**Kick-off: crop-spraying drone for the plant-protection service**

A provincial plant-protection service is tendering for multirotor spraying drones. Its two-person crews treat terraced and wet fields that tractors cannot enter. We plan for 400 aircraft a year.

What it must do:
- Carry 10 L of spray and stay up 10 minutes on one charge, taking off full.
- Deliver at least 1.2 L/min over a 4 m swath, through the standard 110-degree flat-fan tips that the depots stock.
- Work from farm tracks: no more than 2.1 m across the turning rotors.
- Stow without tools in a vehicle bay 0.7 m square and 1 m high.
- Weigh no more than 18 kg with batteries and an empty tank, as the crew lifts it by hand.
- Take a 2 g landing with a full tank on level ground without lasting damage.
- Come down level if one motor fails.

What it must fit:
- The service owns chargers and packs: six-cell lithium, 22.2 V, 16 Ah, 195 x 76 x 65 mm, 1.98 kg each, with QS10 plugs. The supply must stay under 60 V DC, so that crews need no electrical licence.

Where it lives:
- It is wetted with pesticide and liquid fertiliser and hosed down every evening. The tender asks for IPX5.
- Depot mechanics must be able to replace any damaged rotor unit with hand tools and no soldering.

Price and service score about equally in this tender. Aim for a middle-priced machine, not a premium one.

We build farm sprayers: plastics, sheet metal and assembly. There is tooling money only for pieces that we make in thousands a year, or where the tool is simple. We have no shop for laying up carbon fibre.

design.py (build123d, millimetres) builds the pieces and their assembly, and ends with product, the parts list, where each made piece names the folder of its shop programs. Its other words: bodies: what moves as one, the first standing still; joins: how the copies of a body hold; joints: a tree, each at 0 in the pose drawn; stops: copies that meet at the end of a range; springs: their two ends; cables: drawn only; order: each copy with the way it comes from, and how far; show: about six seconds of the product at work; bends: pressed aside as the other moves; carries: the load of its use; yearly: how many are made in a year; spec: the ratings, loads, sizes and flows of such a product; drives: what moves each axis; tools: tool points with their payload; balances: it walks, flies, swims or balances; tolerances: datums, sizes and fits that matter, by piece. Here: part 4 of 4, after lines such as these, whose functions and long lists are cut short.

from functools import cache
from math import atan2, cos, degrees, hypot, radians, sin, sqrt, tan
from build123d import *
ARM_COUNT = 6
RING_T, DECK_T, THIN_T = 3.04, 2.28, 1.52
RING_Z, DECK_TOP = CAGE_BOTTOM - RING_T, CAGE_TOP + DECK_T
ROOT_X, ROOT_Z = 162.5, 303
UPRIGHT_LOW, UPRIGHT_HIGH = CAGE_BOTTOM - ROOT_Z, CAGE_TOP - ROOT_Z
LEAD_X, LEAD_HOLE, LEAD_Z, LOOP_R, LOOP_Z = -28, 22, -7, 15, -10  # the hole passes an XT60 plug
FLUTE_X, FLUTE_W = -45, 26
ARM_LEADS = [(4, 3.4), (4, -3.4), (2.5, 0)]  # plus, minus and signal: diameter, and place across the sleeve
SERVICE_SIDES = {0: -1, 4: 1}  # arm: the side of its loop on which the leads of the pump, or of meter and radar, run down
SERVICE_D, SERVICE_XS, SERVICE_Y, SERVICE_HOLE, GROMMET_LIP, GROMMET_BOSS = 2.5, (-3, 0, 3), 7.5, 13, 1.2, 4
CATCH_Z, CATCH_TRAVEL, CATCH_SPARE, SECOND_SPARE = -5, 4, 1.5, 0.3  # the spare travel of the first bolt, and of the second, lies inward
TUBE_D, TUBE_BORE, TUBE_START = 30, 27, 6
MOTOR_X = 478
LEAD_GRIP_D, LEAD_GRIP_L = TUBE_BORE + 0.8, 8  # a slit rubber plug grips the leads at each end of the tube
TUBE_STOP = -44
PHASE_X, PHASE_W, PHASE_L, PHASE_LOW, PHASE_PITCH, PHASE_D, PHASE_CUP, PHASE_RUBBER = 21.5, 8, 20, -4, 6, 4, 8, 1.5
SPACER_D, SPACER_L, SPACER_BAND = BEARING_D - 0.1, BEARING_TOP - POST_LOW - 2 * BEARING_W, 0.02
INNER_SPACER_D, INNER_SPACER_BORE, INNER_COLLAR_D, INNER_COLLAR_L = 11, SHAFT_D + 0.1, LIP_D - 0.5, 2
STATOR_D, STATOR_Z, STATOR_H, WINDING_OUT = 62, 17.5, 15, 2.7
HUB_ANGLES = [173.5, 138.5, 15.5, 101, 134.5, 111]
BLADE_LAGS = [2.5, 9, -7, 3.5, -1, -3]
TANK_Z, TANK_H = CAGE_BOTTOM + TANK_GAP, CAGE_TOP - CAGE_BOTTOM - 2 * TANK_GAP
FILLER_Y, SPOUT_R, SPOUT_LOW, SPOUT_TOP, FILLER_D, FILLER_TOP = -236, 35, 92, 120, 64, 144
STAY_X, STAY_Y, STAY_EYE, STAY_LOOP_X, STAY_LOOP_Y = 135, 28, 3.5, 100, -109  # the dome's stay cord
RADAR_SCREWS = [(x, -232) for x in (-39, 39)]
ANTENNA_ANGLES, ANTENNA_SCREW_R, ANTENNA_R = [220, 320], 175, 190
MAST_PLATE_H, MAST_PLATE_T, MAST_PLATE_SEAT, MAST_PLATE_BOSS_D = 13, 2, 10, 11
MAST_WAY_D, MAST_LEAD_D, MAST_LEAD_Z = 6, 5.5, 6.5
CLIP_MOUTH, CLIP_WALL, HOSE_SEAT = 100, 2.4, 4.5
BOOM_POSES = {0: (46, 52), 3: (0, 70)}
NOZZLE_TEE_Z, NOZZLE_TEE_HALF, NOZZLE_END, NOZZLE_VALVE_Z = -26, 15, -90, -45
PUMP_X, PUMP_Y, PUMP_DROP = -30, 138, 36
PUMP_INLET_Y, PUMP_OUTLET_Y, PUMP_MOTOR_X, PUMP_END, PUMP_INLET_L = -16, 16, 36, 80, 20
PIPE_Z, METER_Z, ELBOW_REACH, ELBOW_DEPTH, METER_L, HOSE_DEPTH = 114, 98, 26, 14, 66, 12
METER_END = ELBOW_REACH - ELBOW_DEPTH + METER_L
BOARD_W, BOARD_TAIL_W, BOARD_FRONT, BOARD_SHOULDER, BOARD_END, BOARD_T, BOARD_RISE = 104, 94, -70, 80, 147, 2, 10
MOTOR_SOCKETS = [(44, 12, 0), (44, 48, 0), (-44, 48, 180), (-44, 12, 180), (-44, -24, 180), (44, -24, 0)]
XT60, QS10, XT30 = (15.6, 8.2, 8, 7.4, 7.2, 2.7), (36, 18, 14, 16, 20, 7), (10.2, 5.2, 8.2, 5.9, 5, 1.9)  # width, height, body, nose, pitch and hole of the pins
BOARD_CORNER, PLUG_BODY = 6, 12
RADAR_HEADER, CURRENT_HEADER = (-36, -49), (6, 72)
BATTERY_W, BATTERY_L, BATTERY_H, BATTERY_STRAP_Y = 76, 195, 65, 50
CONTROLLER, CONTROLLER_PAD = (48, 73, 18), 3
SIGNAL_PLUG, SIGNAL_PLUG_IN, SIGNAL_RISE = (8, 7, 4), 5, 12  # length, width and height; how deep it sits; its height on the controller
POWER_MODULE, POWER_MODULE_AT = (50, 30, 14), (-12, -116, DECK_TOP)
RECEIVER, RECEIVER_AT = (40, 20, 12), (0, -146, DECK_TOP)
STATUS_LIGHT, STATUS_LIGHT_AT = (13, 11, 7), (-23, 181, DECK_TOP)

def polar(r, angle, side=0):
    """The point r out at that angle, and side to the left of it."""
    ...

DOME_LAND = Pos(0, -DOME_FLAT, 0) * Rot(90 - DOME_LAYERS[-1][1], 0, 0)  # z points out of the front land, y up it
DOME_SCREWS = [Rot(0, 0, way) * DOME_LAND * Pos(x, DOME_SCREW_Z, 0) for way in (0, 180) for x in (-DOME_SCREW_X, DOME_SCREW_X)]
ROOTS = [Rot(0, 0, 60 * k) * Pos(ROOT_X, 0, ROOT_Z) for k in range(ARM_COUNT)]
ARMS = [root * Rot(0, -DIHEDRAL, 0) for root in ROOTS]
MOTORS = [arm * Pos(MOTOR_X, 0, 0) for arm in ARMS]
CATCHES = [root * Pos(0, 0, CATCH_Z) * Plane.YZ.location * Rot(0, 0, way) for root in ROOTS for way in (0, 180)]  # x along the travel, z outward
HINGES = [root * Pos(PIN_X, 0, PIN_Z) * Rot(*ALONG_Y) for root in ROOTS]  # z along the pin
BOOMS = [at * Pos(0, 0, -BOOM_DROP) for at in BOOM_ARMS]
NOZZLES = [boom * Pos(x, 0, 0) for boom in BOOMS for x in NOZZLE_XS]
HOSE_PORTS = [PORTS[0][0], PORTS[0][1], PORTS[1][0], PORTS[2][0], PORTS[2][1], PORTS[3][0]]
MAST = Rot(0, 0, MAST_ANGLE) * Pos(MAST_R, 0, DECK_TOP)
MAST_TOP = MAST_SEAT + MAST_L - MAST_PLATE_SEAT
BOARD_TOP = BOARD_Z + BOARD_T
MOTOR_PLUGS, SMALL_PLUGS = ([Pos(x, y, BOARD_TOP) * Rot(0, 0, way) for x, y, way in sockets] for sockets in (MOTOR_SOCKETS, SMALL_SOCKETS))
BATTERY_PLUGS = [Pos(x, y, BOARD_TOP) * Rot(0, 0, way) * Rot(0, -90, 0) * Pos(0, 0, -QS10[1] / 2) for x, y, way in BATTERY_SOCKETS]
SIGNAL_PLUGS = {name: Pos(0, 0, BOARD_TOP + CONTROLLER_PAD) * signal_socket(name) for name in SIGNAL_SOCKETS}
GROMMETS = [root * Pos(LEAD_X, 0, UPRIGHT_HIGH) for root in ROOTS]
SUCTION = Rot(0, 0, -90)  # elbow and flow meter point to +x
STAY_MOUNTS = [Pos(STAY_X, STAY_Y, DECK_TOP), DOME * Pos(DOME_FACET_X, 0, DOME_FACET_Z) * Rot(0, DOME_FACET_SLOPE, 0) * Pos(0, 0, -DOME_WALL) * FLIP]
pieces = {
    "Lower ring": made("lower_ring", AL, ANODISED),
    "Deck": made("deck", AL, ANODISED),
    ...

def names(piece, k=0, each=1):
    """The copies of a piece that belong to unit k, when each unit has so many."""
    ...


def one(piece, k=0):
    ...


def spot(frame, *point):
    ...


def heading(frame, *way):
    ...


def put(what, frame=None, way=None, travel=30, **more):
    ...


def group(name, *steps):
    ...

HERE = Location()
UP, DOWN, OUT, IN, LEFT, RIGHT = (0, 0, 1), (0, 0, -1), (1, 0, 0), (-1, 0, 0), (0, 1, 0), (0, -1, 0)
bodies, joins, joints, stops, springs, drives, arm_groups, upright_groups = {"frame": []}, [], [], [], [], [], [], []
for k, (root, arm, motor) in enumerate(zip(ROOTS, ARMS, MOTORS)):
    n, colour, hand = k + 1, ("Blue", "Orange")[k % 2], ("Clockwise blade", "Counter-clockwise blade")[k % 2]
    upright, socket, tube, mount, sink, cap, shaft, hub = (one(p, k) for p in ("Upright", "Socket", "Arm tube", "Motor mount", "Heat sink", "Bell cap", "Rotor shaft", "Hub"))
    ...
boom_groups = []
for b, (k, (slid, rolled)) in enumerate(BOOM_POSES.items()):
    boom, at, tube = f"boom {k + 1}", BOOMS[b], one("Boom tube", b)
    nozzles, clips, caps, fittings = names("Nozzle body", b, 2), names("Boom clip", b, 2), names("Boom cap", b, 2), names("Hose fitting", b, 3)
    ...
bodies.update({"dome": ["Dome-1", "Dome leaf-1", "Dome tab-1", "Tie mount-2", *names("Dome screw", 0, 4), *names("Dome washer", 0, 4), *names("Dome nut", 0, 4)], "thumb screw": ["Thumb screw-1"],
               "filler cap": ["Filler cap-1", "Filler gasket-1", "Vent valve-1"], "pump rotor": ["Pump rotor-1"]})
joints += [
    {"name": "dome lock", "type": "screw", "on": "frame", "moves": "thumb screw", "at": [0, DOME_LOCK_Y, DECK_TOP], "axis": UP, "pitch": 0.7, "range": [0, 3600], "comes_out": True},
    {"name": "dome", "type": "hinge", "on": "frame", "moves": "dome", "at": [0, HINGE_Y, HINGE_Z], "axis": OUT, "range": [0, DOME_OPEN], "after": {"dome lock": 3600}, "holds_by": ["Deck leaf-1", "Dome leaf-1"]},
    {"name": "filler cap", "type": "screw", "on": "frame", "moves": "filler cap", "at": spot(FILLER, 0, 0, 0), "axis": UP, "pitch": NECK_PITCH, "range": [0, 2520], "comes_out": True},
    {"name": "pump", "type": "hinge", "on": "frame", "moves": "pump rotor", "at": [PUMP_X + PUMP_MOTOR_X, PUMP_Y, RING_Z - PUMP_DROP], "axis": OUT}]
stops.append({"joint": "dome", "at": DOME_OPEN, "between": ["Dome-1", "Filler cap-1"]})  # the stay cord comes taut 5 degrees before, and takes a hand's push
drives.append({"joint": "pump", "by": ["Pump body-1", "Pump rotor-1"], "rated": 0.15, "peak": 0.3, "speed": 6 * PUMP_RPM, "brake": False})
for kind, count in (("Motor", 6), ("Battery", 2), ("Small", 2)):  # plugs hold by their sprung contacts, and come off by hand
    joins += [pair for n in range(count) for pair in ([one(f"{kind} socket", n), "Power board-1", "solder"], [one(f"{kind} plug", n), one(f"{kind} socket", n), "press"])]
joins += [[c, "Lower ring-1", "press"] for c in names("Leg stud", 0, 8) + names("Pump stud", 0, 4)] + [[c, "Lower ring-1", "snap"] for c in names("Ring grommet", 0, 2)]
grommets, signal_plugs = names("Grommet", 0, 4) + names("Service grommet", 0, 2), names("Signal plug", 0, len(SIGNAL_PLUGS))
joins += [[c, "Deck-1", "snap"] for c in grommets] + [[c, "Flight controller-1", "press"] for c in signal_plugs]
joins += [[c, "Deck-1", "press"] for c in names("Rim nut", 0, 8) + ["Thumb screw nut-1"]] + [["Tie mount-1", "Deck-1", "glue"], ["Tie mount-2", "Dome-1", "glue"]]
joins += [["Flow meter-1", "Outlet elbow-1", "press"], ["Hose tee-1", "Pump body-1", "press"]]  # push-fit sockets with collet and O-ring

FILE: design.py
joins += [["Filler neck-1", "Tank-1", "weld"], ["Outlet neck-1", "Tank-1", "weld"], ["Vent valve-1", "Filler cap-1", "snap"], ["Filler gasket-1", "Filler cap-1", "press"], ["Strainer-1", "Outlet cap-1", "press"],
          ["Damping pad-1", "Power board-1", "glue"], ["Flight controller-1", "Damping pad-1", "glue"],
          *([c, "Deck-1", "glue"] for c in ("Power module-1", "Radio receiver-1", "Status light-1", "Dome seal-1")),
          *([c, "Battery tray-1", "glue"] for c in names("Battery pad", 0, 8)), ["Lead bush-1", "Mast foot-1", "press"],
          ["Mast-1", "Mast foot-1", "glue"], ["Mast plate-1", "Mast-1", "glue"], ["Satellite receiver-1", "Mast plate-1", "glue"],
          *([strap, c, "tie"] for strap in names("Battery strap", 0, 2) for c in ("Battery tray-1", "Battery-1", "Battery-2"))]  # the straps close by hook and loop

# Every machine screw in a metal thread that has no locknut gets threadlocker; screws in plastic go in dry.
# Each speed controller comes with its leads and their plugs: they are drawn through the tube
# as the tub slides on, and through the upright's window and the deck as the arm is pinned; the slit grips and grommets then close round them.
standoff_screws = names("Standoff screw", 0, 20)

order = [
    put("Lower ring-1"), put(names("Leg stud", 0, 8) + names("Pump stud", 0, 4), HERE, UP, 20), put(names("Ring grommet", 0, 2), HERE, DOWN, 10),
    put(names("Leg", 0, 4), HERE, DOWN, 15), put(names("Leg nut", 0, 8), HERE, DOWN, 12),
    group("radar", put("Radar plate-1"), put("Radar-1", HERE, DOWN, 10), put(names("Radar screw", 0, 2), HERE, UP, 12)), put("@radar", HERE, DOWN, 10),
    put(names("Radar plate screw", 0, 2), HERE, UP, 15), put(names("Radar plate nut", 0, 2), HERE, DOWN, 10),
    put(names("Tank pad", 0, 6), HERE, UP, 10), *upright_groups, *(put(f"@upright {k + 1}", HERE, UP, 10) for k in range(ARM_COUNT)),
    put(names("Ring screw", 0, 8), HERE, DOWN, 15), put(names("Leg bolt", 0, 4), HERE, DOWN, 20),
    group("pump", put(["Pump body-1", "Pump rotor-1"])), put("@pump", HERE, DOWN, 12),
    put(names("Pump nut", 0, 4), HERE, DOWN, 12), put("Hose tee-1", HERE, DOWN, 20),
    group("tank", put("Tank-1"), put("Filler neck-1", HERE, UP, 10), put("Outlet neck-1", HERE, DOWN, 10)), put("@tank", HERE, UP, 250),
    group("deck", put("Deck-1"), put(names("Tank pad", 1, 6), HERE, DOWN, 10),
          put(names("Rim nut", 0, 8) + ["Thumb screw nut-1"], HERE, DOWN, 10), put("Tie mount-1", HERE, UP, 10),
          put(names("Board standoff", 0, 6) + names("Tray standoff", 0, 4), HERE, UP, 10), put(standoff_screws[:10], HERE, DOWN, 10)),
    put("@deck", HERE, UP, 30), put(names("Deck screw", 0, 12), HERE, UP, 15),
    group("outlet", put("Outlet cap-1"), put("Strainer-1", HERE, UP, 20), put("Outlet elbow-1", HERE, DOWN, 10)), put("@outlet", HERE, DOWN, 40), put("Flow meter-1", SUCTION, LEFT, 16),
    *boom_groups, *arm_groups]
for k, root in enumerate(ROOTS):
    held_back = {c: [CATCH_TRAVEL * v for v in heading(CATCHES[2 * k + j], *OUT)] for j, side in enumerate(("left", "right")) for c in bodies[f"catch {k + 1} {side}"]}
    order += [put(f"@arm {k + 1}", root, OUT, 40, aside=held_back), put(one("Hinge pin", k), root, RIGHT, 40), put(one("E-clip", k), HINGES[k], IN, 9)]
order += [
    put(grommets, HERE, UP, 10),
    group("board", put("Power board-1"), put([c for kind, count in (("Motor", 6), ("Battery", 2), ("Small", 2)) for c in names(f"{kind} socket", 0, count)], HERE, UP, 10),
          put("Damping pad-1", HERE, UP, 15), put("Flight controller-1", HERE, UP, 15)), put("@board", HERE, UP, 50), put(standoff_screws[10:16], HERE, UP, 12),
    *(put(one(f"{kind} plug", n), at, OUT, 12) for kind, places in (("Motor", MOTOR_PLUGS), ("Small", SMALL_PLUGS)) for n, at in enumerate(places)),
    *(put(c, at, OUT, 8) for c, at in zip(signal_plugs, SIGNAL_PLUGS.values())),
    put(["Power module-1", "Radio receiver-1", "Status light-1", "Dome seal-1"], HERE, UP, 50),
    put(names("Antenna tab", 0, 2), HERE, UP, 10), *(put(one("Antenna", n), path=[[0, 0, -8], [*polar(60, angle), 0]]) for n, angle in enumerate(ANTENNA_ANGLES)),
    put(names("Antenna nut", 0, 2), HERE, UP, 8), put(names("Foot screw", 0, 2), HERE, UP, 10),
    put("Mast foot-1", HERE, UP, 10), put("Lead bush-1", MAST, RIGHT, 14), put(names("Foot screw", 1, 2), HERE, UP, 10), put(["Short strap-1", "Long strap-1"], HERE, UP, 10), put(names("Rim screw", 1, 2), HERE, UP, 10),
    put("Battery tray-1", HERE, UP, 10), put(standoff_screws[16:], HERE, UP, 10), put(names("Battery pad", 0, 8), HERE, UP, 10),
    put(names("Battery", 0, 2), HERE, UP, 10), put(names("Battery strap", 0, 2), in_place="tied"), put(names("Battery plug", 0, 2), HERE, UP, 20),
    group("dome", put("Dome-1"), put("Tie mount-2", STAY_MOUNTS[1], UP, 10), put(["Deck leaf-1", "Dome leaf-1"], DOME_LAND, UP, 10), put("Dome tab-1", DOME_SCREWS[2], UP, 10),
          *(put(names(p, n, 2), DOME_SCREWS[2 * n], way, 12) for n in (0, 1) for p, way in (("Dome screw", UP), ("Dome washer", DOWN), ("Dome nut", DOWN)))),
    put("@dome", HERE, UP, 130), put(names("Rim screw", 0, 2), HERE, UP, 10), put("Thumb screw-1", HERE, UP, 10),
    put("Mast-1", HERE, UP, 25), put("Mast plate-1", HERE, UP, 15), put("Satellite receiver-1", HERE, UP, 10),
    group("filler", put("Filler cap-1"), put("Vent valve-1", HERE, DOWN, 30), put("Filler gasket-1", HERE, DOWN, 30)), put("@filler", HERE, UP, 30)]
for k, motor in enumerate(MOTORS):
    order.append(put(names("Blade washer", k, 2), motor, UP, 15))
    for name in (f"blade {k + 1}a", f"blade {k + 1}b"):
        order += [group(name, put(bodies[name][0]), put(bodies[name][1], motor, UP, 12)), put("@" + name, motor, UP, 15)]
    order += [put(names("Blade spring", k, 2), motor, UP, 10),
              put(one("Hub cap", k), motor, UP, 10), put(names("Hub cap screw", k, 2), motor, UP, 18)]

# Supply rails and what they feed
# 44.4 V (50.4 V full): two 6S 16 Ah packs, in series on the power board, through QS10 plugs (180 A lasting, 400 A peak). Pulling either plug isolates all.
#   75 A in hover, 150 A at the controllers' lasting rating, 340 A for seconds at full thrust. A shunt carries all of it, and its amplifier reports to the
#   flight controller, which counts the charge and holds the lasting current to 150 A.
#   Motors 1 to 6: 60 A fuse, XT60 socket, red and black 12 AWG lead (56 A at full thrust), speed controller (25 A lasting, 80 A peak),
#   phase plug, three 12 AWG leads to the stator; no brake or encoder.
#   Pump: 5 A fuse, XT30 socket, red and black 18 AWG lead, driver in the pump. Power module: 5 A fuse, XT30 socket, red and black lead. Each fuse breaks 1500 A.
# 12 V, 1 A: 1 A fuse and step-down converter on the power board, for the shunt's amplifier; two-core lead to the radar.
# 5 V, 3 A: power module to the flight controller, which feeds radio receiver, satellite receiver, flow meter and status light through their multi-core leads.
# Signals from the flight controller, each through a keyed plug: throttle to each speed controller and to the pump, CAN to the radar. Disarming, or loss of radio, stops all drives.
RED, DARK, GREY, HOSE = "#b3201b rubber", "black rubber", "#77797c rubber", "clear"
SIGNAL_Z = BOARD_TOP + CONTROLLER_PAD + SIGNAL_RISE


def stop(body, frame, point, way):
    return [body, spot(frame, *point), heading(frame, *way)]


def fixed(point, way, frame=HERE):
    return stop("frame", frame, point, way)


def cable(d, finish, *through):
    return {"d": d, "finish": finish, "through": list(through)}


def from_plug(at, kind, pole):
    _, height, body, tongue, pitch, _ = kind
    side = -pole if kind is XT30 else pole
    return fixed((body + tongue + PLUG_BODY, side * pitch / 2, height / 2), OUT, at)


def from_controller(name):
    return fixed((SIGNAL_PLUG[0] - SIGNAL_PLUG_IN, 0, 0), OUT, SIGNAL_PLUGS[name])


def into_deck(k, x, y, way, rise):
    """Over the deck at that angle to the radius of arm k, and down through its grommet; leads side by side bend about one centre."""
    along, top = Vector(polar(1, way)), Vector(x, y, DECK_T + GROMMET_BOSS)
    r = rise + along.dot(top)
    return [fixed(tuple(top - along * r + Vector(0, 0, r)), tuple(along), GROMMETS[k]), *(fixed((x, y, z), DOWN, GROMMETS[k]) for z in (top.Z, -GROMMET_LIP))]


def down_the_flute(k, n, way):
    """Service lead n, beside the loop of arm k and out under the ring."""
    x, y = SERVICE_XS[n], SERVICE_SIDES[k] * SERVICE_Y
    return [*into_deck(k, x, y, way, 18), fixed((LEAD_X + x, y, UPRIGHT_LOW - RING_T - GROMMET_BOSS), DOWN, ROOTS[k])]


def into_arm(k, y):
    """Round the loop in the tank's flute, through the upright's window and both grips of the tube, to the speed controller."""
    arm, back = f"arm {k + 1}", FLUTE_X + 2.5
    loop = [fixed((x, y, z), way, ROOTS[k]) for x, z, way in ((back, LOOP_Z, DOWN), (back + LOOP_R, LOOP_Z - LOOP_R, OUT), (-9, LOOP_Z - 5, (1, 0, 0.9)))]
    grips = [stop(arm, ARMS[k], (x, y, LEAD_Z), OUT) for x in (TUBE_START, TUBE_START + LEAD_GRIP_L, MOTOR_X + TUBE_STOP)]
    return [*loop, *grips, stop(arm, MOTORS[k], (-21, y, LEAD_Z + 1), OUT)]


cables = []
for k, (x, y, _) in enumerate(MOTOR_SOCKETS):
    side, ahead = (1 if x > 0 else -1), round(sin(radians(60 * k)))
    way = 60 * side * ahead
    for (d, across), finish, pole in zip(ARM_LEADS, (RED, DARK, GREY), (1, -1, 0)):
        start = from_plug(MOTOR_PLUGS[k], XT60, pole) if pole else from_controller(f"arm {k + 1}")
        turn = [fixed((side * (94 - 3.6 * pole * side * ahead), y + 24 * ahead, BOARD_TOP + (6 if pole else 9)), (0, ahead, 0 if pole else -0.2))] if ahead else []
        cables.append(cable(d, finish, start, *turn, *into_deck(k, 0, across, way, 17 if pole or ahead else 21), *into_arm(k, across)))
    cables += [cable(PHASE_D, DARK, *(stop(f"arm {k + 1}", MOTORS[k], (PHASE_X, n * PHASE_PITCH, STATOR_Z - WINDING_OUT - down), UP) for down in (PHASE_CUP, 0))) for n in (-1, 0, 1)]
PUMP_BACK, PUMP_Z = PUMP_X + PUMP_END, RING_Z - PUMP_DROP


def to_pump(n):
    out = SERVICE_XS[n]
    return [*down_the_flute(0, n, 90), fixed((ROOT_X + LEAD_X + out, 16, 196), LEFT), fixed((112 + out, 104 + out / 2, 188), (-0.5, 1, -0.1)), fixed((PUMP_BACK, PUMP_Y + out, PUMP_Z), IN)]


for pole, finish in ((1, RED), (-1, DARK)):
    for at in BATTERY_PLUGS:
        start = from_plug(at, QS10, pole)
        x, y, z = start[1]
        cables.append(cable(6.5, finish, start, fixed((x, BATTERY_L / 2, z + y - BATTERY_L / 2), RIGHT)))  # 8 AWG
    start = from_plug(SMALL_PLUGS[1], XT30, pole)
    cables.append(cable(2, finish, start, fixed((start[1][0], POWER_MODULE_AT[1] + POWER_MODULE[1] / 2, BOARD_TOP + 1), RIGHT)))
    start, r = from_plug(SMALL_PLUGS[0], XT30, pole), 9.4 + 1.4 * pole
    x, y, z = start[1]
    cables.append(cable(SERVICE_D, finish, start, fixed((x + r, y - r, z), OUT), fixed((100 + pole, -80 - pole, DECK_TOP + 4), (1, 0.9, 0)), *to_pump((3 + pole) // 2)))
cables += [
    cable(SERVICE_D, GREY, from_controller("pump"), fixed((80, -14, SIGNAL_Z), (1, -0.3, 0)), fixed((119, -36, DECK_TOP + 16), OUT), *to_pump(0)),  # pump throttle
    cable(SERVICE_D, GREY, from_controller("meter"), fixed((-46, -44, SIGNAL_Z + 12), RIGHT), fixed((-42, -84, SIGNAL_Z + 10), (0.3, -1, 0)), fixed((-35, -110, SIGNAL_Z), RIGHT), *down_the_flute(4, 2, -60),
          fixed((-46, -121, 194), (1, 0.2, 0)), fixed((15, -112, 182), (1, 0.4, -0.6)), fixed((43, -72, 134), (0.1, 1, -0.8)), fixed((METER_END - METER_L / 2, -9, METER_Z + 10), LEFT)),  # flow meter
    cable(SERVICE_D, GREY, from_controller("radar"), fixed((-40, -46, SIGNAL_Z + 8), RIGHT), fixed((-38, -106, SIGNAL_Z), RIGHT), *down_the_flute(4, 1, -60),
          fixed((-45, -140, 200), (0.6, -0.8, 0)), fixed((-20, RADAR_SCREWS[0][1] + 30, 208), RIGHT)),  # radar, CAN
    cable(SERVICE_D, DARK, fixed((*RADAR_HEADER, BOARD_TOP + 7), UP), fixed((-38, -61, BOARD_TOP + 18), RIGHT), fixed((-39, -104, SIGNAL_Z - 2), (0.1, -1, 0)), *down_the_flute(4, 0, -60),
          fixed((-41, -136, 200), (0.6, -0.8, 0)), fixed((-12, RADAR_SCREWS[0][1] + 30, 208), RIGHT)),  # radar, 12 V
    cable(2, GREY, from_controller("current"), fixed((CURRENT_HEADER[0], CURRENT_HEADER[1] - 9, SIGNAL_Z + 1), LEFT), fixed((*CURRENT_HEADER, BOARD_TOP + 7), DOWN)),  # the shunt's amplifier
    cable(2.5, DARK, from_controller("supply"), fixed((-6, -72, SIGNAL_Z), (0, -1, -0.3)), fixed((-6, POWER_MODULE_AT[1] + POWER_MODULE[1] / 2, DECK_TOP + 9), RIGHT)),  # 5 V
    cable(2.5, GREY, from_controller("radio"), fixed((6, -132, SIGNAL_Z), RIGHT), fixed((6, RECEIVER_AT[1], DECK_TOP + RECEIVER[2]), DOWN)),  # radio
    cable(2, GREY, from_controller("light"), fixed((0, 116, BOARD_TOP + 4), LEFT), fixed((0, BOARD_END - 5, BOARD_TOP + 3), LEFT), fixed((-12, 153, DECK_TOP + 5), (-1, 0, -0.5)),
          fixed((STATUS_LIGHT_AT[0], 162, DECK_TOP + 1.5), LEFT), fixed((STATUS_LIGHT_AT[0], STATUS_LIGHT_AT[1] - STATUS_LIGHT[1] / 2, DECK_TOP + 1.5), LEFT)),  # status light
    cable(2.2, DARK, from_controller("satellite"), fixed((-110, 50, SIGNAL_Z - 2), (-0.3, 1, -0.3)), fixed((-40, -30, 1.5), OUT, MAST), fixed((-14, -30, 1.5), OUT, MAST), fixed((0, -16, MAST_LEAD_Z - 0.8), LEFT, MAST),
          fixed((0, -5.8, MAST_LEAD_Z - 0.8), LEFT, MAST), fixed((0, 1.5, MAST_LEAD_Z + 6.5), UP, MAST), fixed((0, 0, MAST_TOP + MAST_PLATE_H), UP, MAST))]  # satellite receiver
for angle, side in zip(ANTENNA_ANGLES, (-1, 1)):
    at = Rot(0, 0, angle) * Pos(ANTENNA_R, 0, DECK_TOP)
    cables.append(cable(1.2, DARK, fixed((0, 0, 6), UP, at), fixed((-3, 6 * side, 12), (-0.6, side, 0), at), fixed((-18, 12 * side, 1.5), IN, at), fixed((-30, 12 * side, 1.5), IN, at),
                        fixed((-52, -8 * side, 5), (0, -side, 0), at), fixed((side * RECEIVER[0] / 2, RECEIVER_AT[1], DECK_TOP + 5), (-side, 0, 0))))
cables.append(cable(2.5, DARK, *(fixed((0, y, STAY_EYE), RIGHT, STAY_MOUNTS[0]) for y in (6, -3)), fixed((122, -12, 392), (-0.3, -1, 0.3)), fixed((STAY_LOOP_X, STAY_LOOP_Y, 420), UP),
                    *(stop("dome", STAY_MOUNTS[1], (0, y, STAY_EYE), RIGHT) for y in (12, -6))))  # polyester stay cord, knotted behind its mounts
# The suction hose lies in a wide U. It bows into its sockets, and lets the outlet cap, which turns on the elbow's swivel, come down with its strainer.
INLET_Y = PUMP_Y + PUMP_INLET_Y
cables.append(cable(12, HOSE, *(fixed((METER_END - back, 0, METER_Z), OUT) for back in (HOSE_DEPTH, 0)), fixed((METER_END + INLET_Y / 2, INLET_Y / 2, METER_Z + 5), LEFT),
                    fixed((METER_END, INLET_Y, PIPE_Z - 4), IN), *(fixed((PUMP_X + PUMP_INLET_L - deep, INLET_Y, PIPE_Z), IN) for deep in (0, HOSE_DEPTH))))
for b, (k, side) in enumerate(zip(BOOM_POSES, (1, -1))):
    boom, ports = f"boom {k + 1}", HOSE_PORTS[3 * b:3 * b + 3]
    cables += [cable(6, HOSE, *(fixed((PUMP_X + side * x, PUMP_Y + PUMP_OUTLET_Y, PIPE_Z), (side, 0, 0)) for x in (23 - HOSE_DEPTH, 24)),
                     fixed((side * 105, 85, 140), (0.4 * side, -1, 0.4)), fixed((side * 128, 16, 146), (0.3 * side, -0.5, -1)),
                     fixed((side * 158, 6, 100), (side, 0, 0)), fixed((side * 190, side * 22, 170), (0.25 * side, 0.3 * side, 1)), stop(boom, ports[0], (0, 0, 30), DOWN), stop(boom, ports[0], (0, 0, HOSE_SEAT), DOWN)),
               cable(6, HOSE, *(stop(boom, ports[1], (0, 0, z), UP) for z in (HOSE_SEAT, 17)), stop(boom, BOOMS[b], (400, -18, -46), OUT), *(stop(boom, ports[2], (0, 0, z), DOWN) for z in (17, HOSE_SEAT)))]


def spraying(turns):
    return {**{f"rotor {k + 1}": 360 * turns + (90 + 60 * k - HUB_ANGLES[k]) * (1 if k % 2 else -1) for k in range(ARM_COUNT)}, "pump": 240 * turns}


def blades_at(angle):
    return {f"blade {k + 1}{'ab'[j]}": (angle - BLADE_LAGS[k]) * (1 - 2 * j) for k in range(ARM_COUNT) for j in (0, 1)}


def booms_at(*rolls):
    return {name: value for (k, (slid, rolled)), roll in zip(BOOM_POSES.items(), rolls) for name, value in ((f"boom {k + 1}.slide", -slid), (f"boom {k + 1}.turn", roll - rolled))}


def every(joint, value):
    return {j["name"]: value for j in joints if j["name"].startswith(joint)}


product = {
    "name": "Six-rotor 10 L spraying drone",
    "yearly": 400,
    "pieces": pieces, "bodies": bodies, "joins": joins, "joints": joints, "stops": stops, "springs": springs, "drives": drives, "cables": cables, "order": order,
    "bends": [["Long strap-1", c] for c in ("Nozzle body-3", "Hose fitting-4")],  # the webbing hangs loose, and the sliding boom brushes it aside
    # Both rings of both motor bearings are fixed, so the two spacers between them are faced to one length.
    "tolerances": {name: {"datums": [[d / 2 - 0.5, 0, 0]], "features": [{"at": [d / 2 - 0.5, 0, SPACER_L], "place": SPACER_BAND}]}
                   for name, d in (("Bearing spacer", SPACER_D), ("Inner spacer", INNER_SPACER_D))},
    "balances": True,
    "tools": [{"on": "Tank-1", "at": [0, 0, TANK_Z + TANK_H / 2 - 10], "payload_kg": 10}],
    "carries": [{"on": ["Tank-1"], "newtons": 100}],
    "show": [{"move": {**booms_at(0, 0), **blades_at(0)}, "seconds": 0.8}, {"move": spraying(5), "seconds": 2.6, "steady": True},
             {"move": {**booms_at(90, -90), **blades_at(85), **every("catch", CATCH_TRAVEL)}, "seconds": 0.9}, {"move": every("fold", 90), "seconds": 1.2}, {"move": every("fold", 0), "seconds": 1}],
    "spec": {"grams": 14500,
             "volts": 44.4, "watts": 3300, "run_hours": 0.17,
             "flows": [{"of": "water", "bar": 0.02, "in": [0, FILLER_Y, TANK_Z + FILLER_TOP - 4], "out": [METER_END - 3, 0, METER_Z], "bore": 3},  # tank to the pump's hose
                       *({"of": "water", "bar": 2.8, "in": spot(HOSE_PORTS[3 * b + 2], 0, 0, 3), "out": spot(NOZZLES[2 * b + 1], 0, 0, NOZZLE_END - 10), "bore": 2} for b in (0, 1))],
             "loads": [{"on": one("Motor mount", 1), "newtons": 111, "way": UP}]},  # full thrust of one rotor
}
